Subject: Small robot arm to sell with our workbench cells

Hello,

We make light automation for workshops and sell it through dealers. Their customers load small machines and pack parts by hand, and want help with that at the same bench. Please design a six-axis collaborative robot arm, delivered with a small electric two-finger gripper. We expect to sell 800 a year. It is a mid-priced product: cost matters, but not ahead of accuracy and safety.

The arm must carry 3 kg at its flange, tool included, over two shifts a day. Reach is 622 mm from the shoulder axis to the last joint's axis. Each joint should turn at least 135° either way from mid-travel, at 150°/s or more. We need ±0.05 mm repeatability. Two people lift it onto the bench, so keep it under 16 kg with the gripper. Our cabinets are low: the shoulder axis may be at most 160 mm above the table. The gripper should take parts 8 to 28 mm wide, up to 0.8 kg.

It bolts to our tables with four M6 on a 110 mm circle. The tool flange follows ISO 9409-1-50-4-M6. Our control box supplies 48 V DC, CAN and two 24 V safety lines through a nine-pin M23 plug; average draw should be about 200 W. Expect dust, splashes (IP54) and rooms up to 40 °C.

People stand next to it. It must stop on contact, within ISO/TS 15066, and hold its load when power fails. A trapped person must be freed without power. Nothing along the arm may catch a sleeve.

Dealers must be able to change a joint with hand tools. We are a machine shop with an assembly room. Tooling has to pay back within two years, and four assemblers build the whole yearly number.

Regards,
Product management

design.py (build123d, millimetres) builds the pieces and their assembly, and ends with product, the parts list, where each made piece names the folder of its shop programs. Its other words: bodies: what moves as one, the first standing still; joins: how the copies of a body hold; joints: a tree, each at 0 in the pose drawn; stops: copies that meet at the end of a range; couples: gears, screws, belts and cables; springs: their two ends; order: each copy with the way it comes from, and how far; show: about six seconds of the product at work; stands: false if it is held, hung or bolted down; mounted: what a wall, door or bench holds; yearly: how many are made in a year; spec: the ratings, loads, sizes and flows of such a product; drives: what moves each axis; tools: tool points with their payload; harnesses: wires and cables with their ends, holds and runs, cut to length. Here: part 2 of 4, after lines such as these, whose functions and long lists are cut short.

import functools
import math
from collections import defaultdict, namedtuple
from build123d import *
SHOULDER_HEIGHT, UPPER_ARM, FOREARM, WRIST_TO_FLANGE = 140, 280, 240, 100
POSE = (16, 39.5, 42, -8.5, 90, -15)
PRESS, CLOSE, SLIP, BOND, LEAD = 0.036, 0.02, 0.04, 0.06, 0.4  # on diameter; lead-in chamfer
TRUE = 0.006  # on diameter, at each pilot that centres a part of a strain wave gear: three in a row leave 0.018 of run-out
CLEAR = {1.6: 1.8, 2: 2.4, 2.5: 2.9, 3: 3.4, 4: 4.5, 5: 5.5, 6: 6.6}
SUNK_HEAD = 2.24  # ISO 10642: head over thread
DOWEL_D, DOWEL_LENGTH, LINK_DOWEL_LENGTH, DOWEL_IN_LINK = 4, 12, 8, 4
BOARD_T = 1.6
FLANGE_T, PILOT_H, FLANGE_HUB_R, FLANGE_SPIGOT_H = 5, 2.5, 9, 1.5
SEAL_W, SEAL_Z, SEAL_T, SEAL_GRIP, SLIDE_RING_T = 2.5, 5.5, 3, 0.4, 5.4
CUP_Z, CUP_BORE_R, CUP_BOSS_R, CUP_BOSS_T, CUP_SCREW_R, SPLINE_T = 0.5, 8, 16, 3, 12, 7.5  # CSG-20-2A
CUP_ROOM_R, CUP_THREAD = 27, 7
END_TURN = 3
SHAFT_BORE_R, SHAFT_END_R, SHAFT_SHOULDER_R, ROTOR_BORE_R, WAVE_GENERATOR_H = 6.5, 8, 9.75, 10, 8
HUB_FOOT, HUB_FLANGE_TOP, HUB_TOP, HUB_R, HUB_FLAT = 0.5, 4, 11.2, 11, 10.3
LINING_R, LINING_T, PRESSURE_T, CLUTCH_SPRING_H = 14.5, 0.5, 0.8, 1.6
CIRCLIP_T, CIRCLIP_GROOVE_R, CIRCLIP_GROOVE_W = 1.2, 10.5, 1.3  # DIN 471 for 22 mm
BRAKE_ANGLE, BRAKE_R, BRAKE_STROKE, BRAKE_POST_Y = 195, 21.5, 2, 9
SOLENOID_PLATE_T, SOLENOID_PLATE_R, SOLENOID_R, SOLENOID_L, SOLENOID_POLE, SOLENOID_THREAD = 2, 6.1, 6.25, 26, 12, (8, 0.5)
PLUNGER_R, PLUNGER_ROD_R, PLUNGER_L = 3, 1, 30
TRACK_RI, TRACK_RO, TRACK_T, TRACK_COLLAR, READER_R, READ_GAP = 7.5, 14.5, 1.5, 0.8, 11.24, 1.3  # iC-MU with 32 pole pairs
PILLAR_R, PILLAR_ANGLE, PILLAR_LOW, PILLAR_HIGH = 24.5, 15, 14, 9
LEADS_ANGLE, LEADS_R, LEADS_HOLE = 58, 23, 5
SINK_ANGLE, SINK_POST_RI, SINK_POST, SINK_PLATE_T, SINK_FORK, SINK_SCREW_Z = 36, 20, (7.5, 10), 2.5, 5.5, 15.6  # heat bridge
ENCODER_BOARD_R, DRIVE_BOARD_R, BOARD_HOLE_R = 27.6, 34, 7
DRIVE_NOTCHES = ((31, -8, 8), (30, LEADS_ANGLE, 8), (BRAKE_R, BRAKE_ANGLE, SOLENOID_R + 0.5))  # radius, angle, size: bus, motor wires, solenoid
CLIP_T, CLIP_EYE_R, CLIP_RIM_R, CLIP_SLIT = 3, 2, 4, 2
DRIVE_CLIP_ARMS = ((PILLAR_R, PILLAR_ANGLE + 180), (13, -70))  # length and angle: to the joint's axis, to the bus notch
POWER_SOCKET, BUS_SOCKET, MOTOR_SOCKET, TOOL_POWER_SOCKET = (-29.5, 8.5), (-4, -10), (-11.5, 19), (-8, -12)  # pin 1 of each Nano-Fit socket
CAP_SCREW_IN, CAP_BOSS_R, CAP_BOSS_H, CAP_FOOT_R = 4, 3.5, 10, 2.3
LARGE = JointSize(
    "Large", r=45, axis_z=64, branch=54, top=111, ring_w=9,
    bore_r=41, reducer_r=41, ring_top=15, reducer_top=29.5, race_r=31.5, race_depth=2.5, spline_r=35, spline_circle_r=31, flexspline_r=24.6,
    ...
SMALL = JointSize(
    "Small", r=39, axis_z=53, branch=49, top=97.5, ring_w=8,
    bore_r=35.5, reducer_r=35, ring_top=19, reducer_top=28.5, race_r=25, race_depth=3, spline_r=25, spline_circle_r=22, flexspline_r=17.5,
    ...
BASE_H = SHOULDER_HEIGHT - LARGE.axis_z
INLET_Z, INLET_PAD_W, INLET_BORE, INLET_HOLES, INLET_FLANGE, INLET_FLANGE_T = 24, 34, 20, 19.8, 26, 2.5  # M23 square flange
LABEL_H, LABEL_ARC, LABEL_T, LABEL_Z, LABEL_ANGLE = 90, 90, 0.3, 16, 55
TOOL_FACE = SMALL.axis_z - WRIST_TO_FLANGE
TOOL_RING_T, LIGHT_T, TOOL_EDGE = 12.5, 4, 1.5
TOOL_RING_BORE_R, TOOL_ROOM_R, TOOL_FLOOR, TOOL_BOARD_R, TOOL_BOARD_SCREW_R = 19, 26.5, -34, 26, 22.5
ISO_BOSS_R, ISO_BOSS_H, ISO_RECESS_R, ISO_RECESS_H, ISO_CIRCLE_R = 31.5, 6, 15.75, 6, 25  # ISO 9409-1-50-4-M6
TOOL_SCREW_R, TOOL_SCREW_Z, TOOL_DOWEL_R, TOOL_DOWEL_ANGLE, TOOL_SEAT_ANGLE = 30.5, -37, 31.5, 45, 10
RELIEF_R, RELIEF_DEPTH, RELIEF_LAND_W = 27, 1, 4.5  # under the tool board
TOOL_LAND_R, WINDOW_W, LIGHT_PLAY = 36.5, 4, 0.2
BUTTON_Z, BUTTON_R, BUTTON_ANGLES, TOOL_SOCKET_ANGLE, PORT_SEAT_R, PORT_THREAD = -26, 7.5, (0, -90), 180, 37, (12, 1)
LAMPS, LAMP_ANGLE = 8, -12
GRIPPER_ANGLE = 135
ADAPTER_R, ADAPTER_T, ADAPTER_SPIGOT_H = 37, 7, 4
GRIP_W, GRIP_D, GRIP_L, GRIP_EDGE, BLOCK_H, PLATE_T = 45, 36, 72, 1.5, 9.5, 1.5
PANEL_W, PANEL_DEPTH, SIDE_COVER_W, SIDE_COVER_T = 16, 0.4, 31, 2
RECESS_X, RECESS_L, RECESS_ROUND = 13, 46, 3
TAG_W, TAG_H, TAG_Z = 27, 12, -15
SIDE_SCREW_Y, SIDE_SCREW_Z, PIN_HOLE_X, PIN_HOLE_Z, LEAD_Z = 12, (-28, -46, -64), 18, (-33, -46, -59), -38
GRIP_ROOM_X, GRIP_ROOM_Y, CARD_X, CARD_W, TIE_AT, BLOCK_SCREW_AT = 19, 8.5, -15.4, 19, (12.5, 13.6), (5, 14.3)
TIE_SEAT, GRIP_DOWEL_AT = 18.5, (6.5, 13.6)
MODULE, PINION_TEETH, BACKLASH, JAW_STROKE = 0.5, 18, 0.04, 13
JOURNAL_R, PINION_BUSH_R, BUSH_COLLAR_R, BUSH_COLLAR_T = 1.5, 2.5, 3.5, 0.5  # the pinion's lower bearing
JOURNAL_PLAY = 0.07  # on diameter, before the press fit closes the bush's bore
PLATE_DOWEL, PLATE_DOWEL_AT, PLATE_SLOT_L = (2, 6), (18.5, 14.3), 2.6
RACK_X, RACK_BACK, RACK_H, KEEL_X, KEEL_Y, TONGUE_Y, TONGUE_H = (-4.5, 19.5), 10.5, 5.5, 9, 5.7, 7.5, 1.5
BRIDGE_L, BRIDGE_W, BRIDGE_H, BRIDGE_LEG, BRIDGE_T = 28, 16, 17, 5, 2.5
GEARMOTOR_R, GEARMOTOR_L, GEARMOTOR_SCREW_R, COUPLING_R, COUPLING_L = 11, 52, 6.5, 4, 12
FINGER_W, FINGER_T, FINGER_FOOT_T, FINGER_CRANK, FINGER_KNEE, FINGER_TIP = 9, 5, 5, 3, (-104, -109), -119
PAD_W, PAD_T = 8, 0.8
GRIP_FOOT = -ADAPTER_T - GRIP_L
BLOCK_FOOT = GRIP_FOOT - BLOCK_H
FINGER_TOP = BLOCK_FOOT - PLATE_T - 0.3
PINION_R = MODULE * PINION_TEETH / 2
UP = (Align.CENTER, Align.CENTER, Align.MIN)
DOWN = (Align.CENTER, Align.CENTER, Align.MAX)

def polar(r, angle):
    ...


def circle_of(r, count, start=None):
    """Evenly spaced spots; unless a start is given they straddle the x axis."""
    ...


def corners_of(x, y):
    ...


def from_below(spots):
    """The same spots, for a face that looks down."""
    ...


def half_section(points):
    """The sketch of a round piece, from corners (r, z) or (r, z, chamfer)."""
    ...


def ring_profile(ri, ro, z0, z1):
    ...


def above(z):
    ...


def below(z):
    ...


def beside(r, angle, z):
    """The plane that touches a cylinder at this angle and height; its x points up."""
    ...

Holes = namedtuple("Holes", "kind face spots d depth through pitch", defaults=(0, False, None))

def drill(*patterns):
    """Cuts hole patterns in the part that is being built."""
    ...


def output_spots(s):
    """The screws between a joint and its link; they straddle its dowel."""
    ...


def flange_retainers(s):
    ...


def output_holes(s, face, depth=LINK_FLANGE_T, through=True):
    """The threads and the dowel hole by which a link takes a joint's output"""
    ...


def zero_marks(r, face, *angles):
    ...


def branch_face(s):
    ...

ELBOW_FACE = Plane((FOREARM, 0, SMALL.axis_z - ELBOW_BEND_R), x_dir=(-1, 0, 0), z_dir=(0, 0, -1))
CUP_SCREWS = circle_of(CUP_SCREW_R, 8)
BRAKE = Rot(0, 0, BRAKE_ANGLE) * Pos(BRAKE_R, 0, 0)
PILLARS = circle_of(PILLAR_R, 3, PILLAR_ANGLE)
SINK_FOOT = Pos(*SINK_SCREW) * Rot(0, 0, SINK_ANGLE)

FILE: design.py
def clip_arm(length):
    """The sketch of an arm from a screw to an eye that springs shut on the bus; the sleeve is pushed through its slit flat."""
    with BuildSketch() as arm:
        SlotCenterPoint((length / 2, 0), (length, 0), 5.5)
        with Locations((length, 0)):
            Circle(CLIP_RIM_R)
        fillet(arm.vertices().filter_by_position(Axis.X, 1, length), 2)
        Circle(CLEAR[2.5] / 2, mode=Mode.SUBTRACT)
        with Locations((length, 0)):
            Circle(CLIP_EYE_R, mode=Mode.SUBTRACT)
            Rectangle(CLIP_SLIT, length, align=(Align.CENTER, Align.MIN), mode=Mode.SUBTRACT)
    return arm.sketch


def make_cable_clip():
    with BuildPart() as clip:
        extrude(clip_arm(TOOL_BOARD_SCREW_R), CLIP_T)
    return clip.part


def make_drive_clip():
    with BuildPart() as clip:
        for length, angle in DRIVE_CLIP_ARMS:
            extrude(clip_arm(length).rotate(Axis.Z, angle), CLIP_T)
    return clip.part


def make_encoder_board():
    with BuildPart() as board:
        with BuildSketch():
            Circle(ENCODER_BOARD_R)
            Circle(BOARD_HOLE_R, mode=Mode.SUBTRACT)
            with Locations(BRAKE * Pos(-SOLENOID_R - 0.5, 0)):
                Rectangle(20, 26, align=(Align.MIN, Align.CENTER), mode=Mode.SUBTRACT)
            with Locations(polar(LEADS_R + 2, LEADS_ANGLE), polar(*DRIVE_NOTCHES[0][:2])):
                Circle(6.5, mode=Mode.SUBTRACT)
            with Locations(SINK_FOOT * Pos(-SINK_POST[0] / 2 - 0.5, 0)):
                RectangleRounded(20, SINK_POST[1] + 1, 2, align=(Align.MIN, Align.CENTER), mode=Mode.SUBTRACT)
            with Locations(*PILLARS):
                Circle(1.35, mode=Mode.SUBTRACT)
        extrude(amount=BOARD_T)
    return board.part


def socket_pegs(at, columns):
    """The holes for the two pegs of a Nano-Fit socket, Molex 105314."""
    x, y = at
    return Holes("drill", above(BOARD_T), [(x + 9.68, y), (x + 9.68, y - 2.5 * (columns - 1))], 1.7, BOARD_T, True)


def make_drive_board():
    with BuildPart() as board:
        with BuildSketch():
            Circle(DRIVE_BOARD_R)
            Circle(BOARD_HOLE_R, mode=Mode.SUBTRACT)
            for r, angle, size in DRIVE_NOTCHES:
                with Locations(polar(r, angle)):
                    Circle(size, mode=Mode.SUBTRACT)
            with Locations(*PILLARS):
                Circle(1.35, mode=Mode.SUBTRACT)
            with PolarLocations(SMALL.cap_circle_r, 4, 45):
                Circle(CAP_BOSS_R + 1, mode=Mode.SUBTRACT)
        extrude(amount=BOARD_T)
        drill(socket_pegs(POWER_SOCKET, 2), socket_pegs(BUS_SOCKET, 4), socket_pegs(MOTOR_SOCKET, 3))
    return board.part


# ---------------------------------------------------------------- Tool end

TOOL_SEAT = Plane(Rot(0, 0, TOOL_SEAT_ANGLE))
TOOL_SCREWS = circle_of(TOOL_SCREW_R, 8)
TOOL_DOWELS = circle_of(TOOL_DOWEL_R, 2, TOOL_DOWEL_ANGLE)
TOOL_BOARD_ANGLE = -LAMP_ANGLE - 180 / LAMPS
TOOL_BOARD_SCREWS = circle_of(TOOL_BOARD_SCREW_R, 4, TOOL_BOARD_ANGLE)
TOOL_RING_PROFILE = [(TOOL_RING_BORE_R, -TOOL_RING_T, 1), (SMALL.r, -TOOL_RING_T, 0.2), (SMALL.r, 0, 0.3), (SMALL.pilot_r, 0, LEAD),
                     (SMALL.pilot_r, -6), (TOOL_RING_BORE_R, -6, 1)]
TOOL_RING_TOP_HOLES = [*output_holes(SMALL, TOOL_SEAT, 7.5, False), zero_marks(SMALL.r, above(0), 0)]
TOOL_RING_FOOT_HOLES = [Holes("tap", below(-TOOL_RING_T), TOOL_SCREWS, 3, 8), Holes("tap", below(-TOOL_RING_T), TOOL_BOARD_SCREWS, 2.5, 6.5, True),
                        Holes("ream", below(-TOOL_RING_T), from_below(TOOL_DOWELS), DOWEL_D, DOWEL_IN_LINK)]


def board_relief():
    """The sketch of the four pockets that keep the tool board's copper off the ring; it rests on a bare land at each screw"""
    with BuildSketch(below(-TOOL_RING_T)) as relief:
        Circle(RELIEF_R)
        with PolarLocations(0, 2, TOOL_BOARD_ANGLE, 180):
            Rectangle(3 * RELIEF_R, RELIEF_LAND_W, mode=Mode.SUBTRACT)
        fillet(relief.vertices().filter_by(lambda v: abs(v.Y) > 0.01), 3)
    return relief.sketch


def make_tool_ring():
    with BuildPart() as ring:
        revolve(half_section(TOOL_RING_PROFILE), Axis.Z)
        extrude(board_relief(), RELIEF_DEPTH, dir=(0, 0, 1), mode=Mode.SUBTRACT)
        drill(*TOOL_RING_TOP_HOLES, *TOOL_RING_FOOT_HOLES)
    return ring.part


def make_light_ring():
    """A diffuser that lies round the tool flange's land and carries no load."""
    with BuildPart() as ring:
        with BuildSketch():
            Circle(SMALL.r)
            Circle(TOOL_LAND_R + LIGHT_PLAY / 2, mode=Mode.SUBTRACT)
            with PolarLocations(TOOL_ROOM_R, LAMPS, LAMP_ANGLE):  # a light guide to each lamp
                Rectangle(TOOL_LAND_R + 1 - TOOL_ROOM_R, WINDOW_W - 2 * LIGHT_PLAY, align=(Align.MIN, Align.CENTER))
        extrude(amount=LIGHT_T - LIGHT_PLAY, taper=1)
    return ring.part


TOOL_BODY_TOP = -TOOL_RING_T - LIGHT_T
TOOL_FLANGE_PROFILE = [(0, TOOL_FACE + ISO_RECESS_H), (ISO_RECESS_R, TOOL_FACE + ISO_RECESS_H), (ISO_RECESS_R, TOOL_FACE, LEAD), (ISO_BOSS_R, TOOL_FACE, LEAD),
                       (ISO_BOSS_R, TOOL_FACE + ISO_BOSS_H), (SMALL.r, TOOL_FACE + ISO_BOSS_H, TOOL_EDGE), (SMALL.r, TOOL_BODY_TOP, 0.2),
                       (TOOL_LAND_R, TOOL_BODY_TOP), (TOOL_LAND_R, -TOOL_RING_T, LEAD), (TOOL_ROOM_R, -TOOL_RING_T, LEAD),  # the land that bears on the tool ring
                       (TOOL_ROOM_R, TOOL_FLOOR), (0, TOOL_FLOOR)]
TOOL_FLANGE_HOLES = [Holes("tap", below(TOOL_FACE), circle_of(ISO_CIRCLE_R, 4), 6, 8.8),
                     Holes("ream", below(TOOL_FACE), [(-ISO_CIRCLE_R, 0)], 6, 6.5),
                     Holes("flat", below(TOOL_FACE), TOOL_SCREWS, 6, TOOL_SCREW_Z - TOOL_FACE),
                     Holes("drill", below(TOOL_SCREW_Z), TOOL_SCREWS, CLEAR[3], -TOOL_RING_T - TOOL_SCREW_Z, True)]
TOOL_FLANGE_DOWEL_HOLES = Holes("ream", above(-TOOL_RING_T), TOOL_DOWELS, DOWEL_D + 0.05, DOWEL_LENGTH - DOWEL_IN_LINK + 1)


def port_holes(angle):
    """The seat and thread of a button or of the tool socket."""
    return [Holes("flat", beside(SMALL.r, angle, BUTTON_Z), [(0, 0)], 2 * BUTTON_R + 1, SMALL.r - PORT_SEAT_R),
            Holes("tap", beside(PORT_SEAT_R, angle, BUTTON_Z), [(0, 0)], PORT_THREAD[0], 12, True, PORT_THREAD[1])]


def make_tool_flange():
    with BuildPart() as flange:
        revolve(half_section(TOOL_FLANGE_PROFILE).rotate(Axis.Z, 90), Axis.Z)
        with BuildSketch(above(TOOL_BODY_TOP)):  # windows for the light guides
            with PolarLocations(TOOL_SCREW_R, LAMPS, LAMP_ANGLE):
                Rectangle(20, WINDOW_W)
        extrude(amount=LIGHT_T, mode=Mode.SUBTRACT)
        drill(*TOOL_FLANGE_HOLES, TOOL_FLANGE_DOWEL_HOLES)
        for angle in (*BUTTON_ANGLES, TOOL_SOCKET_ANGLE):
            drill(*port_holes(angle))
    return flange.part


def make_tool_board():
    with BuildPart() as board:
        with BuildSketch():
            Circle(TOOL_BOARD_R)
            Circle(BOARD_HOLE_R - 1, mode=Mode.SUBTRACT)
            with Locations(*TOOL_BOARD_SCREWS):
                Circle(1.35, mode=Mode.SUBTRACT)
        extrude(amount=BOARD_T)
        drill(socket_pegs(TOOL_POWER_SOCKET, 2))
    return board.part


# ---------------------------------------------------------------- Gripper

ADAPTER_PROFILE = [(0, -ADAPTER_T), (ADAPTER_R, -ADAPTER_T, 0.5), (ADAPTER_R, 0, 0.5), (ISO_RECESS_R - SLIP / 2, 0), (ISO_RECESS_R - SLIP / 2, ADAPTER_SPIGOT_H, 0.5), (0, ADAPTER_SPIGOT_H)]
ADAPTER_SCREWS = circle_of(ISO_CIRCLE_R, 4, 0)
ADAPTER_DOWEL = polar(ISO_CIRCLE_R, 180 - GRIPPER_ANGLE)
GRIP_DOWELS = corners_of(*GRIP_DOWEL_AT)[::2]
ADAPTER_HOLES = [Holes("drill", below(-ADAPTER_T), ADAPTER_SCREWS, CLEAR[6], ADAPTER_T, True),
                 Holes("sink", below(-ADAPTER_T), ADAPTER_SCREWS, 6 * SUNK_HEAD + 0.4),
                 Holes("ream", below(-ADAPTER_T), [(ADAPTER_DOWEL[0], -ADAPTER_DOWEL[1])], 6, ADAPTER_T, True),
                 Holes("tap", below(-ADAPTER_T), corners_of(*TIE_AT), 3, ADAPTER_T, True),
                 Holes("ream", below(-ADAPTER_T), from_below(GRIP_DOWELS), DOWEL_D, DOWEL_IN_LINK)]


def make_adapter():
    with BuildPart() as adapter:
        revolve(half_section(ADAPTER_PROFILE), Axis.Z)
        drill(*ADAPTER_HOLES)
    return adapter.part


def gripper_outline():
    with BuildSketch() as outline:
        Rectangle(GRIP_W, GRIP_D)
        chamfer(outline.vertices(), GRIP_EDGE)
    return outline.sketch


def gripper_section():
    """The extruded section: open toward the side cover, with a round bay for the gearmotor, card grooves and four screw ports."""
    with BuildSketch() as section:
        add(gripper_outline())
        with Locations((0, GRIP_D / 2), (0, -GRIP_D / 2)):
            Rectangle(PANEL_W, 2 * PANEL_DEPTH, mode=Mode.SUBTRACT)
        with Locations((-GRIP_W / 2, 0)):
            Rectangle(2 * SIDE_COVER_T, SIDE_COVER_W + 0.4, mode=Mode.SUBTRACT)
            RectangleRounded(GRIP_W + 2 * GRIP_ROOM_X, 2 * GRIP_ROOM_Y, 2, mode=Mode.SUBTRACT)
        Circle(GEARMOTOR_R + 0.5, mode=Mode.SUBTRACT)
        with Locations((CARD_X - BOARD_T / 2, 0)):
            Rectangle(BOARD_T + 0.3, CARD_W + 0.4, mode=Mode.SUBTRACT)
        with Locations(*corners_of(*TIE_AT)):
            Circle(CLEAR[3] / 2, mode=Mode.SUBTRACT)
    return section.sketch


SIDE_FACE = beside(GRIP_W / 2 - SIDE_COVER_T, 180, 0)
SIDE_SCREWS = [(z, y) for z in SIDE_SCREW_Z for y in (SIDE_SCREW_Y, -SIDE_SCREW_Y)]
LEAD_FACE = beside(GRIP_W / 2, 0, LEAD_Z)
WIDE_FACES = [beside(GRIP_D / 2, a, 0) for a in (90, -90)]
GRIP_DOWEL_HOLES = Holes("ream", above(-ADAPTER_T), GRIP_DOWELS, DOWEL_D + 0.05, DOWEL_LENGTH - DOWEL_IN_LINK + 1)
GRIPPER_BODY_HOLES = [[Holes("flat", below(GRIP_FOOT), corners_of(*TIE_AT), 6, TIE_SEAT), Holes("tap", below(GRIP_FOOT), corners_of(*BLOCK_SCREW_AT), 2.5, 6.5)],
                      [Holes("tap", SIDE_FACE, SIDE_SCREWS, 2, 3.7)],
                      [Holes("tap", LEAD_FACE, [(0, 0)], 6, GRIP_W / 2 - GRIP_ROOM_X, True, 0.75)],
                      *[[Holes("drill", face, [(z, x) for z in PIN_HOLE_Z for x in (PIN_HOLE_X, -PIN_HOLE_X)], 2, 2.5)] for face in WIDE_FACES]]


def edge_recesses():
    """The sketch of the two shallow fields round the pin holes of a wide face."""
    with BuildSketch() as fields:
        with Locations((PIN_HOLE_Z[1], RECESS_X + 7), (PIN_HOLE_Z[1], -RECESS_X - 7)):
            RectangleRounded(RECESS_L, 14, RECESS_ROUND)
    return fields.sketch


def make_gripper_body():
    with BuildPart() as body:
        extrude(Pos(0, 0, GRIP_FOOT) * gripper_section(), GRIP_L, dir=(0, 0, 1))
        for face in WIDE_FACES:
            extrude(face * edge_recesses(), -PANEL_DEPTH, mode=Mode.SUBTRACT)
        for side in GRIPPER_BODY_HOLES:
            drill(*side)
        drill(GRIP_DOWEL_HOLES)
    return body.part


SIDE_SINK = 2 * SUNK_HEAD


def side_cover_outline():
    with BuildSketch() as outline:
        with Locations((GRIP_FOOT + GRIP_L / 2, 0)):
            RectangleRounded(GRIP_L - 0.4, SIDE_COVER_W, 0.5)
    return outline.sketch


SIDE_COVER_HOLES = Holes("drill", above(SIDE_COVER_T), SIDE_SCREWS, CLEAR[2], SIDE_COVER_T, True)


def make_side_cover():
    with BuildPart() as cover:
        extrude(side_cover_outline(), SIDE_COVER_T)
        drill(SIDE_COVER_HOLES, Holes("sink", above(SIDE_COVER_T), SIDE_SCREWS, SIDE_SINK))
    return cover.part


def make_gripper_label():
    with BuildPart() as label:
        with BuildSketch():
            RectangleRounded(TAG_H, TAG_W, 1)
        extrude(amount=LABEL_T)
    return label.part


GUIDE_PLAY = 0.03
RACK_TOP = BLOCK_FOOT + RACK_H
CHANNEL_L = GRIP_W - 2
BRIDGE_SCREWS = [(side * (BRIDGE_L - BRIDGE_LEG) / 2, 0) for side in (1, -1)]
PLATE_DOWELS = corners_of(*PLATE_DOWEL_AT)[::2]
PINION_BEARING = (1.5, 3.5, 3)  # 683: bore radius, outer radius, width
GUIDE_BLOCK_HOLES = [Holes("drill", above(GRIP_FOOT), corners_of(*BLOCK_SCREW_AT), CLEAR[2.5], BLOCK_H, True),
                     Holes("drill", above(GRIP_FOOT), corners_of(*TIE_AT), CLEAR[3], BLOCK_H, True),  # for the key of the captive tie screws
                     Holes("drill", above(GRIP_FOOT), BRIDGE_SCREWS, CLEAR[2.5], BLOCK_H - RACK_H, True),
                     Holes("drill", above(GRIP_FOOT), [(0, 0)], 5.5, BLOCK_H - RACK_H, True),
                     Holes("ream", above(GRIP_FOOT), PLATE_DOWELS, PLATE_DOWEL[0], BLOCK_H, True)]
GUIDE_PLATE_HOLES = [Holes("ream", above(PLATE_T), [(0, 0)], 2 * PINION_BUSH_R, PLATE_T, True),
                     Holes("ream", above(PLATE_T), PLATE_DOWELS[:1], PLATE_DOWEL[0] + CLOSE, PLATE_T, True)]


def make_guide_block():
    with BuildPart() as block:
        extrude(Pos(0, 0, BLOCK_FOOT) * gripper_outline(), BLOCK_H)
        with BuildSketch(above(BLOCK_FOOT)):  # the racks' channel
            RectangleRounded(CHANNEL_L, 2 * RACK_BACK, 1.5)
        extrude(amount=RACK_H, mode=Mode.SUBTRACT)
        with BuildSketch(above(RACK_TOP)):  # grooves for their tongues
            with Locations((0, (RACK_BACK + TONGUE_Y) / 2), (0, -(RACK_BACK + TONGUE_Y) / 2)):
                SlotOverall(CHANNEL_L, RACK_BACK - TONGUE_Y)
        extrude(amount=TONGUE_H, mode=Mode.SUBTRACT)
        drill(*GUIDE_BLOCK_HOLES, Holes("flat", above(GRIP_FOOT), [(0, 0)], 2 * PINION_BEARING[1], PINION_BEARING[2]))
    return block.part


def guide_plate_outline():
    with BuildSketch() as outline:
        add(gripper_outline())
        with PolarLocations(0, 2):  # the slots' ends stop the jaws
            with Locations(((KEEL_X - JAW_STROKE + RACK_X[1]) / 2, (KEEL_Y + RACK_BACK) / 2)):
                Rectangle(RACK_X[1] - KEEL_X + JAW_STROKE + 0.1, RACK_BACK - KEEL_Y + 0.5, mode=Mode.SUBTRACT)
        with Locations(*corners_of(*BLOCK_SCREW_AT)):
            Circle(CLEAR[2.5] / 2, mode=Mode.SUBTRACT)
        with Locations(*corners_of(*TIE_AT)):
            Circle(CLEAR[3] / 2, mode=Mode.SUBTRACT)
    return outline.sketch


def dowel_slot():
    """The sketch of the slot for the second dowel. It points at the first, so it clocks the plate whatever their distance"""
    x, y = PLATE_DOWELS[1]
    with BuildSketch() as slot:
        with Locations((x, y)):
            SlotOverall(PLATE_SLOT_L, PLATE_DOWEL[0] + CLOSE, rotation=math.degrees(math.atan2(y, x)))
    return slot.sketch


def make_guide_plate():
    with BuildPart() as plate:
        extrude(guide_plate_outline(), PLATE_T)
        extrude(dowel_slot(), PLATE_T, mode=Mode.SUBTRACT)
        drill(*GUIDE_PLATE_HOLES)
    return plate.part


PINION_BUSH_PROFILE = [(JOURNAL_R, -PLATE_T), (PINION_BUSH_R + PRESS / 2, -PLATE_T, 0.2), (PINION_BUSH_R + PRESS / 2, 0), (BUSH_COLLAR_R, 0),
                       (BUSH_COLLAR_R, BUSH_COLLAR_T), (JOURNAL_R, BUSH_COLLAR_T)]


def make_pinion_bush():
    with BuildPart() as bush:
        revolve(half_section(PINION_BUSH_PROFILE), Axis.Z)
    return bush.part


GEARMOTOR_SCREWS = circle_of(GEARMOTOR_SCREW_R, 2, 0)
BRIDGE_HOLES = [Holes("tap", below(0), BRIDGE_SCREWS, 2.5, 7),
                Holes("drill", above(BRIDGE_H), GEARMOTOR_SCREWS, CLEAR[2], BRIDGE_T, True),
                Holes("ream", above(BRIDGE_H), [(0, 0)], 7, BRIDGE_T, True)]


def make_motor_bridge():
    with BuildPart() as bridge:
        Box(BRIDGE_L, BRIDGE_W, BRIDGE_H, align=UP)
        Box(BRIDGE_L - 2 * BRIDGE_LEG, BRIDGE_W, BRIDGE_H - BRIDGE_T, align=UP, mode=Mode.SUBTRACT)
        drill(*BRIDGE_HOLES)
    return bridge.part


PINION_Z = (BLOCK_FOOT + BUSH_COLLAR_T + 0.2, RACK_TOP - 0.4)
PINION_PROFILE = [(0, BLOCK_FOOT - PLATE_T), (JOURNAL_R - JOURNAL_PLAY / 2, BLOCK_FOOT - PLATE_T, 0.3), (JOURNAL_R - JOURNAL_PLAY / 2, PINION_Z[0]),
                  (PINION_R + MODULE, PINION_Z[0]), (PINION_R + MODULE, PINION_Z[1]), (1.9, PINION_Z[1]), (1.9, GRIP_FOOT - PINION_BEARING[2]),
                  (PINION_BEARING[0] + 0.003, GRIP_FOOT - PINION_BEARING[2]), (PINION_BEARING[0] + 0.003, GRIP_FOOT + 5.5, 0.3), (0, GRIP_FOOT + 5.5)]


def tooth_gap():
    """The sketch of the gap between two involute teeth of the pinion, on the x axis."""
    pressure = math.radians(20)
    base_r, root_r, out_r = PINION_R * math.cos(pressure), PINION_R - 1.25 * MODULE, PINION_R + 1.2 * MODULE

    def flank(r):
        roll = math.acos(base_r / max(r, base_r))
        return polar(r, math.degrees((math.pi * MODULE / 2 + BACKLASH) / (2 * PINION_R) + math.tan(roll) - roll - math.tan(pressure) + pressure))

    side = [flank(base_r + (out_r - base_r) * k / 4) for k in range(5)]
    with BuildSketch() as gap:
        with BuildLine():
            Polyline((root_r, 0), flank(root_r), side[0])
            Spline(*side)
            Line(side[-1], (out_r + 0.2, 0))
            mirror(about=Plane.XZ)
        make_face()
    return gap.sketch


def make_pinion():
    gap = tooth_gap()
    with BuildPart() as pinion:
        revolve(half_section(PINION_PROFILE), Axis.Z)
        with BuildSketch(above(PINION_Z[0])):
            with PolarLocations(0, PINION_TEETH, 180 / PINION_TEETH):
                add(gap)
        extrude(amount=PINION_Z[1] - PINION_Z[0], mode=Mode.SUBTRACT)
    return pinion.part


RACK_GAPS = range(-2, 11)
FINGER_SCREWS = [(x, (KEEL_Y + RACK_BACK) / 2) for x in (KEEL_X + 2.6, RACK_X[1] - 2.8)]
JAW_HOLES = [Holes("tap", below(FINGER_TOP), from_below(FINGER_SCREWS), 2.5, 4)]


def make_jaw():
    back, foot, top = RACK_BACK - GUIDE_PLAY, BLOCK_FOOT + GUIDE_PLAY, RACK_TOP - GUIDE_PLAY
    with BuildPart() as jaw:
        with BuildSketch(Plane.YZ.offset(RACK_X[0])):
            Polygon((PINION_R - MODULE, foot), (back, foot), (back, top + TONGUE_H - 0.2), (TONGUE_Y + GUIDE_PLAY, top + TONGUE_H - 0.2),
                    (TONGUE_Y + GUIDE_PLAY, top), (PINION_R - MODULE, top), align=None)
        extrude(amount=RACK_X[1] - RACK_X[0])
        with BuildSketch(above(FINGER_TOP)):
            with Locations((KEEL_X, KEEL_Y)):
                Rectangle(RACK_X[1] - KEEL_X, back - KEEL_Y, align=Align.MIN)
        extrude(amount=foot - FINGER_TOP)
        with BuildSketch(above(foot)):
            with Locations(*[(k * math.pi * MODULE + math.pi * MODULE / 2, PINION_R - MODULE) for k in RACK_GAPS]):
                Trapezoid(math.pi * MODULE / 2 + BACKLASH + 2 * MODULE * math.tan(math.radians(20)), 2.25 * MODULE, 70, align=(Align.CENTER, Align.MIN))
        extrude(amount=RACK_H, mode=Mode.SUBTRACT)
        drill(*JAW_HOLES)
    return jaw.part


FINGER_FOOT = FINGER_TOP - FINGER_FOOT_T
FINGER_HOLES = Holes("drill", above(FINGER_TOP), FINGER_SCREWS, CLEAR[2.5], FINGER_FOOT_T, True)


def finger_outline():
    """The cranked finger, seen along y."""
    inner, outer = RACK_X[1], RACK_X[1] + FINGER_T
    with BuildSketch() as outline:
        Polygon((inner, FINGER_TOP), (inner, FINGER_KNEE[0] + 1), (inner - FINGER_CRANK, FINGER_KNEE[1] + 1),
                (inner - FINGER_CRANK, FINGER_TIP), (outer - FINGER_CRANK, FINGER_TIP), (outer - FINGER_CRANK, FINGER_KNEE[1]), (outer, FINGER_KNEE[0]), (outer, FINGER_TOP), align=None)
        fillet([v for v in outline.vertices() if FINGER_TIP + 1 < v.Y < FINGER_TOP - 1], 5)
        fillet(outline.vertices().group_by(Axis.Y)[0], 1)
    return outline.sketch


def make_finger():
    with BuildPart() as finger:
        extrude(Plane.XZ.offset(FINGER_W / 2) * finger_outline(), FINGER_W, dir=(0, 1, 0))
        with Locations((KEEL_X, FINGER_W / 2, FINGER_FOOT)):
            Box(RACK_X[1] + FINGER_T - KEEL_X, RACK_BACK - FINGER_W / 2, FINGER_FOOT_T, align=Align.MIN)
        drill(FINGER_HOLES)
    return finger.part


def make_finger_pad():
    with BuildPart() as pad:
        with BuildSketch():
            RectangleRounded(PAD_W, PAD_W, 1)
        extrude(amount=PAD_T)
    return pad.part


CARD_L, CARD_WINDOW = GRIP_L - 0.3, (17, 12, 11)  # the window for the wires: place, length, width


def make_gripper_board():
    with BuildPart() as board:
        with BuildSketch():
            Rectangle(CARD_L, CARD_W)
            with Locations((CARD_WINDOW[0], 0)):
                RectangleRounded(*CARD_WINDOW[1:], 2, mode=Mode.SUBTRACT)
        extrude(amount=BOARD_T)
    return board.part


# ---------------------------------------------------------------- Bought parts

CAP_HEAD = {2: (3.8, 1.5), 2.5: (4.5, 2), 3: (5.5, 2.5), 4: (7, 3), 5: (8.5, 4)}  # ISO 4762: head, key
BUTTON_HEAD = {2.5: (4.7, 1.4, 1.5), 3: (5.7, 1.65, 2)}  # ISO 7380: head, height, key
SUNK_KEY = {2: 1.3, 3: 2, 6: 4}  # ISO 10642


@functools.cache
def make_screw(standard, d, length):
    shank = [(0, -length), (d / 2, -length, 0.12 * d)]
    if standard == "ISO4762":
        (head, key), top = CAP_HEAD[d], d
        outline = [(d / 2, 0), (head / 2, 0), (head / 2, top, 0.1 * d), (0, top)]
    elif standard == "ISO7380":
        head, top, key = BUTTON_HEAD[d]
        outline = [(d / 2, 0), (head / 2, 0), (head / 2, top), (0, top)]
    else:
        head, top, key = SUNK_HEAD * d, 0, SUNK_KEY[d]
        outline = [(d / 2, (d - head) / 2), (head / 2, 0), (0, 0)]
    with BuildPart() as screw:
        revolve(half_section(shank + outline), Axis.Z)
        if standard == "ISO7380":
            fillet(screw.edges().filter_by(GeomType.CIRCLE).sort_by(Axis.Z)[-1], 0.85 * top)
        with BuildSketch(above(top)):
            RegularPolygon(key / 2, 6, major_radius=False)
        extrude(amount=-0.45 * d, mode=Mode.SUBTRACT)
    return screw.part


def make_dowel(d, length):
    with BuildPart() as dowel:
        Cylinder(d / 2, length, align=UP)
        chamfer(dowel.edges().filter_by(GeomType.CIRCLE), d / 10)
    return dowel.part


def make_ring(ri, ro, height):
    """A washer, shim, spacer, coupling or rotor."""
    with BuildPart() as ring:
        revolve(half_section(ring_profile(ri, ro, 0, height)), Axis.Z)
    return ring.part


def make_wave_spring(radii, height, strip, waves):  # drawn 0.2 into what it presses
    rise, steps = (height + 0.2 - strip) / 2, 8 * waves
    with BuildPart() as spring:
        with BuildLine() as rims:
            for r in radii:
                Spline(*[(*polar(r, 360 * k / steps), rise + polar(rise, 45 * k)[0]) for k in range(steps)], periodic=True)
        extrude(Face.make_surface_from_curves(*rims.edges()), strip, dir=(0, 0, 1))
    return spring.part


def make_clutch_spring(s):
    return make_wave_spring((HUB_R + 0.5, LINING_R - 0.5), s.clutch_fitted, s.clutch_strip, 3)


def make_magnet_ring():
    with BuildPart() as ring:
        revolve(half_section([(*corner, 0.2) for corner in ring_profile(TRACK_RI, TRACK_RO, 0, TRACK_T)]), Axis.Z)
        revolve(half_section(ring_profile(HUB_R, HUB_R + 1, -TRACK_COLLAR, 0)), Axis.Z)
    return ring.part


def make_race(seat_r, land_r, width):
    edge, ridge = 0.06 * width, 0.14 * width
    with BuildPart() as race:
        revolve(half_section([(seat_r, 0, edge), (land_r, 0), (land_r, width / 2 - ridge), (land_r + ridge, width / 2 - ridge / 2), (land_r + ridge, width / 2 + ridge / 2),
                              (land_r, width / 2 + ridge), (land_r, width), (seat_r, width, edge)]), Axis.Z)
    return race.part


def make_nut():
    with BuildPart() as nut:
        with BuildSketch():
            RegularPolygon(5, 6, major_radius=False)
        extrude(amount=5.2)
        revolve(half_section([(3, 0), (5.8, 0, 0.7), (5.8, 5.2, 0.7), (3, 5.2)]), Axis.Z, mode=Mode.INTERSECT)
    return nut.part

STUD_L = 30


def make_stud():
    with BuildPart() as stud:
        Cylinder(3, STUD_L, align=DOWN)
        chamfer(stud.edges().sort_by(Axis.Z)[-1], 0.5)
    return stud.part


def raceway(s, r):
    """The V that the crossed rollers run in."""
    middle = (FLANGE_T + s.ring_top) / 2 + 1
    return [(r, middle - s.race_depth), (r + s.race_depth, middle), (r, middle + s.race_depth)]


RETAINER_THREAD = 4


def outer_ring_holes(s):
    return [Holes("drill", above(s.ring_top), output_spots(s), CLEAR[3], s.ring_top - FLANGE_T),
            Holes("drill", below(FLANGE_T), from_below(flange_retainers(s)), 2, RETAINER_THREAD)]


def spline_holes(s, z, d, depth):
    return Holes("drill", above(z), circle_of(s.spline_circle_r, s.spline_screws), d, depth)


def make_hat_flexspline(s):
    """Flexspline with the outer ring of the crossed-roller bearing"""
    hat = FLANGE_T + FLANGE_SPIGOT_H + 0.3
    with BuildPart() as output:
        revolve(half_section([(s.flexspline_r, hat), (s.spigot_r, hat), (s.spigot_r, FLANGE_T, LEAD), (s.reducer_r, FLANGE_T), (s.reducer_r, s.ring_top, 0.2),
                              (s.race_r + 0.03, s.ring_top), *raceway(s, s.race_r + 0.03)[::-1], (s.race_r + 0.03, hat + 0.6), (s.flexspline_r + 0.6, hat + 0.6),
                              (s.flexspline_r + 0.6, s.reducer_top - 1), (s.flexspline_r, s.reducer_top - 1)]), Axis.Z)
        drill(*outer_ring_holes(s))
    return output.part


def make_hat_spline(s):
    """Circular spline with the inner ring of the crossed-roller bearing"""
    foot, r = FLANGE_T + FLANGE_SPIGOT_H + 1.5, s.race_r - TRUE / 2
    with BuildPart() as spline:
        revolve(half_section([(s.flexspline_r + 1.5, foot), (r, foot), *raceway(s, r), (r, s.reducer_top, LEAD), (s.flexspline_r + 0.7, s.reducer_top),
                              (s.flexspline_r + 0.7, s.reducer_top - 7), (s.flexspline_r + 1.5, s.reducer_top - 7)]), Axis.Z)
        drill(spline_holes(s, s.reducer_top, 3, s.spline_thread))
    return spline.part


CUP_FLOOR, SPLINE_Z = CUP_Z + CUP_BOSS_T, LARGE.reducer_top - SPLINE_T


def make_cup_flexspline(s):
    with BuildPart() as cup:
        revolve(half_section([(CUP_BORE_R, CUP_Z, 0.3), (CUP_BOSS_R, CUP_Z), (CUP_BOSS_R, CUP_FLOOR - 0.6), (s.flexspline_r + 0.6, CUP_FLOOR - 0.6, 0.3),
                              (s.flexspline_r + 0.6, s.reducer_top - 0.5), (s.flexspline_r, s.reducer_top - 0.5), (s.flexspline_r, CUP_FLOOR), (CUP_BORE_R, CUP_FLOOR)]), Axis.Z)
        drill(Holes("drill", above(CUP_FLOOR), CUP_SCREWS, CLEAR[5], CUP_BOSS_T))
    return cup.part


def make_cup_spline(s):
    with BuildPart() as spline:
        revolve(half_section([(*corner, 0.3) for corner in ring_profile(s.flexspline_r + 0.7, s.spline_r - TRUE / 2, SPLINE_Z, s.reducer_top)]), Axis.Z)
        revolve(half_section(ring_profile(CUP_ROOM_R - 1, CUP_ROOM_R - TRUE / 2, SPLINE_Z - 2, SPLINE_Z)), Axis.Z)  # its pilot in the output bearing
        drill(spline_holes(s, s.reducer_top, CLEAR[3], SPLINE_T))
    return spline.part


def make_output_outer_ring(s):
    with BuildPart() as ring:
        revolve(half_section([(s.race_r, FLANGE_T, LEAD), (s.reducer_r, FLANGE_T), (s.reducer_r, s.ring_top, 0.2), (s.race_r, s.ring_top), *raceway(s, s.race_r)[::-1]]), Axis.Z)
        drill(*outer_ring_holes(s))
    return ring.part


def make_output_inner_ring(s):
    foot, r = FLANGE_T + FLANGE_SPIGOT_H + 0.5, s.race_r - 0.05
    with BuildPart() as ring:
        revolve(half_section([(CUP_ROOM_R, foot), (r, foot), *raceway(s, r), (r, s.ring_top + 0.4), (s.spline_r - 0.2, s.ring_top + 0.4), (s.spline_r - 0.2, SPLINE_Z),
                              (CUP_ROOM_R, SPLINE_Z, LEAD)]), Axis.Z)
        drill(spline_holes(s, SPLINE_Z, 3, s.spline_thread))
    return ring.part


def make_wave_generator(s):
    """The oval plug in its flexible bearing, drawn round; its hub runs on for the tube seal"""
    r, foot = s.flexspline_r - 0.1, -WAVE_GENERATOR_H - SEAL_T - LEAD
    with BuildPart() as generator:
        revolve(half_section([(SHAFT_END_R, foot, LEAD), (10, foot), (10, -WAVE_GENERATOR_H), (r, -WAVE_GENERATOR_H, 0.5), (r, -1.5, 0.5), (10, -1.5), (10, 0), (SHAFT_END_R, 0, 0.3)]), Axis.Z)
    return generator.part


def make_stator(s):
    with BuildPart() as stator:
        revolve(half_section([(s.rotor_r + 0.5, END_TURN), (s.stator_r, END_TURN), (s.stator_r, END_TURN + s.stack, 0.3), (s.rotor_r + 0.5, END_TURN + s.stack)]), Axis.Z)
        with BuildSketch():  # twelve coils
            with PolarLocations((s.rotor_r + s.stator_r) / 2 - 0.25, 12, LEADS_ANGLE):
                RectangleRounded(s.stator_r - s.rotor_r - 3, s.rotor_r / 2, 2)
        extrude(amount=s.stack + 2 * END_TURN)
    return stator.part


def make_lip_seal(shaft_r, seat_r):  # drawn free: tight in its seat, its lip inside the shaft's size
    lip_r, rim_r = shaft_r - SEAL_GRIP, seat_r + 0.1
    with BuildPart() as seal:
        revolve(half_section([(lip_r, 0.6), (shaft_r + 0.4, 0), (rim_r, 0), (rim_r, SEAL_T, 0.3), (shaft_r + 1, SEAL_T), (shaft_r + 1, 1), (lip_r, 1)]), Axis.Z)
    return seal.part


def make_circlip():
    with BuildPart() as clip:
        with BuildSketch():
            Circle(CIRCLIP_GROOVE_R + 2.8)
            with Locations(polar(12.7, 13), polar(12.7, -13)):
                Circle(2)
                Circle(1, mode=Mode.SUBTRACT)
            Circle(CIRCLIP_GROOVE_R, mode=Mode.SUBTRACT)
            with Locations((12.7, 0)):
                Rectangle(8, 1.5, mode=Mode.SUBTRACT)
        extrude(amount=CIRCLIP_T)
    return clip.part


def make_solenoid():
    guide_r, room_r, lid = PLUNGER_ROD_R + 0.05, PLUNGER_R + 0.1, SOLENOID_L - 1.2
    with BuildPart() as solenoid:
        revolve(half_section([(guide_r, 0), (SOLENOID_THREAD[0] / 2, 0), (SOLENOID_THREAD[0] / 2, SOLENOID_PLATE_T), (SOLENOID_R, SOLENOID_PLATE_T), (SOLENOID_R, SOLENOID_L, 0.5),
                              (guide_r, SOLENOID_L), (guide_r, lid), (room_r, lid), (room_r, SOLENOID_POLE), (guide_r, SOLENOID_POLE)]), Axis.Z)
    return solenoid.part


def make_plunger():
    """It only abuts the brake pin. Its tail ends in a button under the cap, which frees the joint by hand"""
    face, back, button = SOLENOID_POLE + BRAKE_STROKE, SOLENOID_L - 1.5, PLUNGER_L - 1.5
    with BuildPart() as plunger:
        revolve(half_section([(0, 0), (PLUNGER_ROD_R, 0, 0.2), (PLUNGER_ROD_R, face), (PLUNGER_R, face), (PLUNGER_R, back), (PLUNGER_ROD_R, back),
                              (PLUNGER_ROD_R, button), (PLUNGER_R, button), (PLUNGER_R, PLUNGER_L, LEAD), (0, PLUNGER_L)]), Axis.Z)
    return plunger.part


PILLAR_STUD, PILLAR_THREAD = {PILLAR_LOW: 4.4, PILLAR_HIGH: 6}, 6


def make_pillar(height):
    with BuildPart() as pillar:
        with BuildSketch():
            RegularPolygon(2.25, 6, major_radius=False)
        extrude(amount=height)
        Cylinder(1.25, PILLAR_STUD[height], align=DOWN)
        drill(Holes("drill", above(height), [(0, 0)], 2.5, PILLAR_THREAD))
    return pillar.part


PORT_BODY = 13


def make_button():
    with BuildPart() as button:
        revolve(half_section([(0, -PORT_BODY), (6, -PORT_BODY), (6, 0), (BUTTON_R, 0), (BUTTON_R, 2, 0.7), (4.8, 2), (4.8, 1), (4.4, 1), (4.4, 2.3, 0.5), (0, 2.3)]), Axis.Z)
    return button.part


def make_tool_socket():
    with BuildPart() as socket:
        revolve(half_section([(0, -PORT_BODY), (6, -PORT_BODY), (6, 0), (BUTTON_R, 0), (BUTTON_R, 3, 0.4), (6, 3), (6, 11, 0.5), (4.2, 11), (4.2, 4), (0, 4)]), Axis.Z)
    return socket.part


TOOL_PLUG_AXIS, TOOL_PLUG_DROP = 23, 16


def make_tool_plug():
    with BuildPart() as plug:
        revolve(half_section([(6, 3), (BUTTON_R, 3, 0.5), (BUTTON_R, 14, 0.5), (6, 14), (6, TOOL_PLUG_AXIS + 6, 2), (0, TOOL_PLUG_AXIS + 6), (0, 11.5), (6, 11.5)]), Axis.Z)
        with Locations(beside(0, 180, TOOL_PLUG_AXIS)):
            Cone(5, 3.5, TOOL_PLUG_DROP, align=UP)
    return plug.part


GLAND_L, GLAND_THREAD, GLAND_BORE_R = 9, 3.5, 1.75


def make_gripper_gland():
    with BuildPart() as gland:
        revolve(half_section([(GLAND_BORE_R, -GLAND_THREAD), (3, -GLAND_THREAD), (3, 0), (3.8, 0), (3.2, GLAND_L), (GLAND_BORE_R, GLAND_L)]), Axis.Z)
        with BuildSketch():
            RegularPolygon(4, 6, major_radius=False)
            Circle(GLAND_BORE_R, mode=Mode.SUBTRACT)
        extrude(amount=2.5)
    return gland.part


def make_gearmotor():
    with BuildPart() as motor:
        revolve(half_section([(1.53, -1.5), (3.48, -1.5, 0.3), (3.48, 0), (GEARMOTOR_R, 0), (GEARMOTOR_R, GEARMOTOR_L, 0.5), (0, GEARMOTOR_L),
                              (0, 8.05), (3.05, 8.05), (3.05, 4.95), (1.53, 4.95)]), Axis.Z)
        drill(Holes("drill", below(0), GEARMOTOR_SCREWS, 2, 3.5))
    return motor.part


def make_gearmotor_shaft():
    with BuildPart() as shaft:
        revolve(half_section([(0, -9), (1.5, -9, 0.3), (1.5, 5), (3, 5), (3, 8), (0, 8)]), Axis.Z)
    return shaft.part


def make_set_screw(length):
    with BuildPart() as screw:
        revolve(half_section([(0, -length), (1, -length, 0.24), (1, 0), (0, 0)]), Axis.Z)
        with BuildSketch():
            RegularPolygon(0.45, 6, major_radius=False)
        extrude(amount=-1.2, mode=Mode.SUBTRACT)
    return screw.part


INLET_BODY, INLET_MOUTH, INLET_PINS = 22, 19, 9


def make_inlet():
    with BuildPart() as inlet:
        revolve(half_section([(0, -INLET_BODY), (INLET_BORE / 2 - 0.2, -INLET_BODY, 0.5), (INLET_BORE / 2 - 0.2, 0), (11.5, 0), (11.5, INLET_MOUTH, 0.7), (9.5, INLET_MOUTH), (9.5, 6), (0, 6)]), Axis.Z)
        with BuildSketch():
            RectangleRounded(INLET_FLANGE, INLET_FLANGE, 3)
            with GridLocations(INLET_HOLES, INLET_HOLES, 2, 2):
                Circle(1.6, mode=Mode.SUBTRACT)
        extrude(amount=INLET_FLANGE_T)
        drill(Holes("flat", above(INLET_MOUTH), corners_of(INLET_HOLES / 2, INLET_HOLES / 2), 5.8, INLET_MOUTH - INLET_FLANGE_T))
        with BuildSketch(above(6)):
            with PolarLocations(5.5, INLET_PINS):
                Circle(1)
        extrude(amount=9)
    return inlet.part


# ---------------------------------------------------------------- Where each copy stands, what holds it, and the order of assembly

BASE_SEAT = Pos(0, 0, BASE_H)
J1 = BASE_SEAT * Rot(0, 0, 180 + POSE[0])
SHOULDER_SEAT = J1 * branch_face(LARGE).location
J2 = SHOULDER_SEAT * Rot(0, 0, POSE[1])
ARM_TUBE = J2 * branch_face(LARGE).location
J3 = J2 * Pos(UPPER_ARM, 0, 0) * Rot(0, 0, 180)
ELBOW_SPIGOT = J3 * branch_face(LARGE).location
ELBOW_SEAT = J3 * Rot(0, 0, 180 + POSE[2])
J4 = ELBOW_SEAT * ELBOW_FACE.location.inverse()
WRIST_1_SEAT = J4 * Rot(0, 0, POSE[3])
J5 = WRIST_1_SEAT * branch_face(SMALL).location.inverse()
WRIST_2_SEAT = J5 * Rot(0, 0, POSE[4])
J6 = WRIST_2_SEAT * branch_face(SMALL).location.inverse()
TOOL = J6 * Rot(0, 0, POSE[5])
GRIPPER = TOOL * Pos(0, 0, TOOL_FACE) * Rot(0, 0, GRIPPER_ANGLE)
FRAMES = (J1, J2, J3, J4, J5, J6)
SEATS = (BASE_SEAT, SHOULDER_SEAT, ELBOW_SEAT, WRIST_1_SEAT, WRIST_2_SEAT, TOOL * TOOL_SEAT.location)
LINKS = ("base", "shoulder", "upper arm", "forearm", "wrist 1", "wrist 2", "tool")

# Screws into metal take thread locker, and fixed metal seams a film of flange sealant
SCREWS = {
    "Large output screw": ("ISO4762", 3, LARGE.screw_length), "Small output screw": ("ISO4762", 3, SMALL.screw_length),
    "Large shield screw": ("ISO4762", 3, LARGE.spline_screw_length), "Small shield screw": ("ISO4762", 3, SMALL.spline_screw_length),
    "Cup screw": ("ISO4762", 5, 10), "Flange screw": ("ISO10642", 2, 8), "Bell screw": ("ISO10642", 2, 6),
    "Large housing screw": ("ISO4762", LARGE.lug_screw, 16), "Housing screw": ("ISO4762", SMALL.lug_screw, 16),
    "Heat bridge screw": ("ISO4762", 2.5, 20), "Brake screw": ("ISO4762", 2.5, 14), "Board screw": ("ISO4762", 2.5, 6),
    "Cap screw": ("ISO7380", 2.5, 8), "Tube screw": ("ISO4762", 3, 14), "Spigot screw": ("ISO4762", 3, 25), "Radial screw": ("ISO10642", 3, 10),
    "Cover screw": ("ISO7380", 3, 8), "Inlet screw": ("ISO4762", 3, 8), "Earth screw": ("ISO4762", 3, 6), "Tool screw": ("ISO4762", 3, 30),
    "Adapter screw": ("ISO10642", 6, 14), "Tie screw": ("ISO4762", 3, 60), "Side cover screw": ("ISO10642", 2, 5), "Block screw": ("ISO7380", 2.5, 16),
    "Bridge screw": ("ISO4762", 2.5, 10), "Gearmotor screw": ("ISO4762", 2, 5), "Finger screw": ("ISO7380", 2.5, 8), "Clip screw": ("ISO4762", 2.5, 10),
}

PLACES, BODIES, JOINS, JOINTS, COUPLES, DRIVES, STOPS, SPRINGS = defaultdict(list), defaultdict(list), [], [], [], [], [], []


def point(frame, x=0, y=0, z=0):
    return [round(v, 4) for v in (frame * Pos(x, y, z)).position]


def way(frame, x=0, y=0, z=0):
    return [round(v, 7) for v in (frame * Pos(x, y, z)).position - frame.position]


def place(piece, body, frame, z=0):
    """Sets one copy on a body, and gives its name."""
    PLACES[piece].append(frame * Pos(0, 0, z))
    BODIES[body].append(f"{piece}-{len(PLACES[piece])}")
    return BODIES[body][-1]


def pattern(piece, body, frame, spots, z=0):
    return [place(piece, body, frame * Pos(*spot), z) for spot in spots]


def put(copies, frame, travel):
    """A step of the order along the frame's z axis; with a negative travel it comes from below."""
    return {"put": [copies] if isinstance(copies, str) else copies, "from": way(frame, z=math.copysign(1, travel)), "travel": abs(travel)}


def aside(name, first, *steps):
    return {"group": name, "steps": [{"put": [first] if isinstance(first, str) else first}, *steps]}
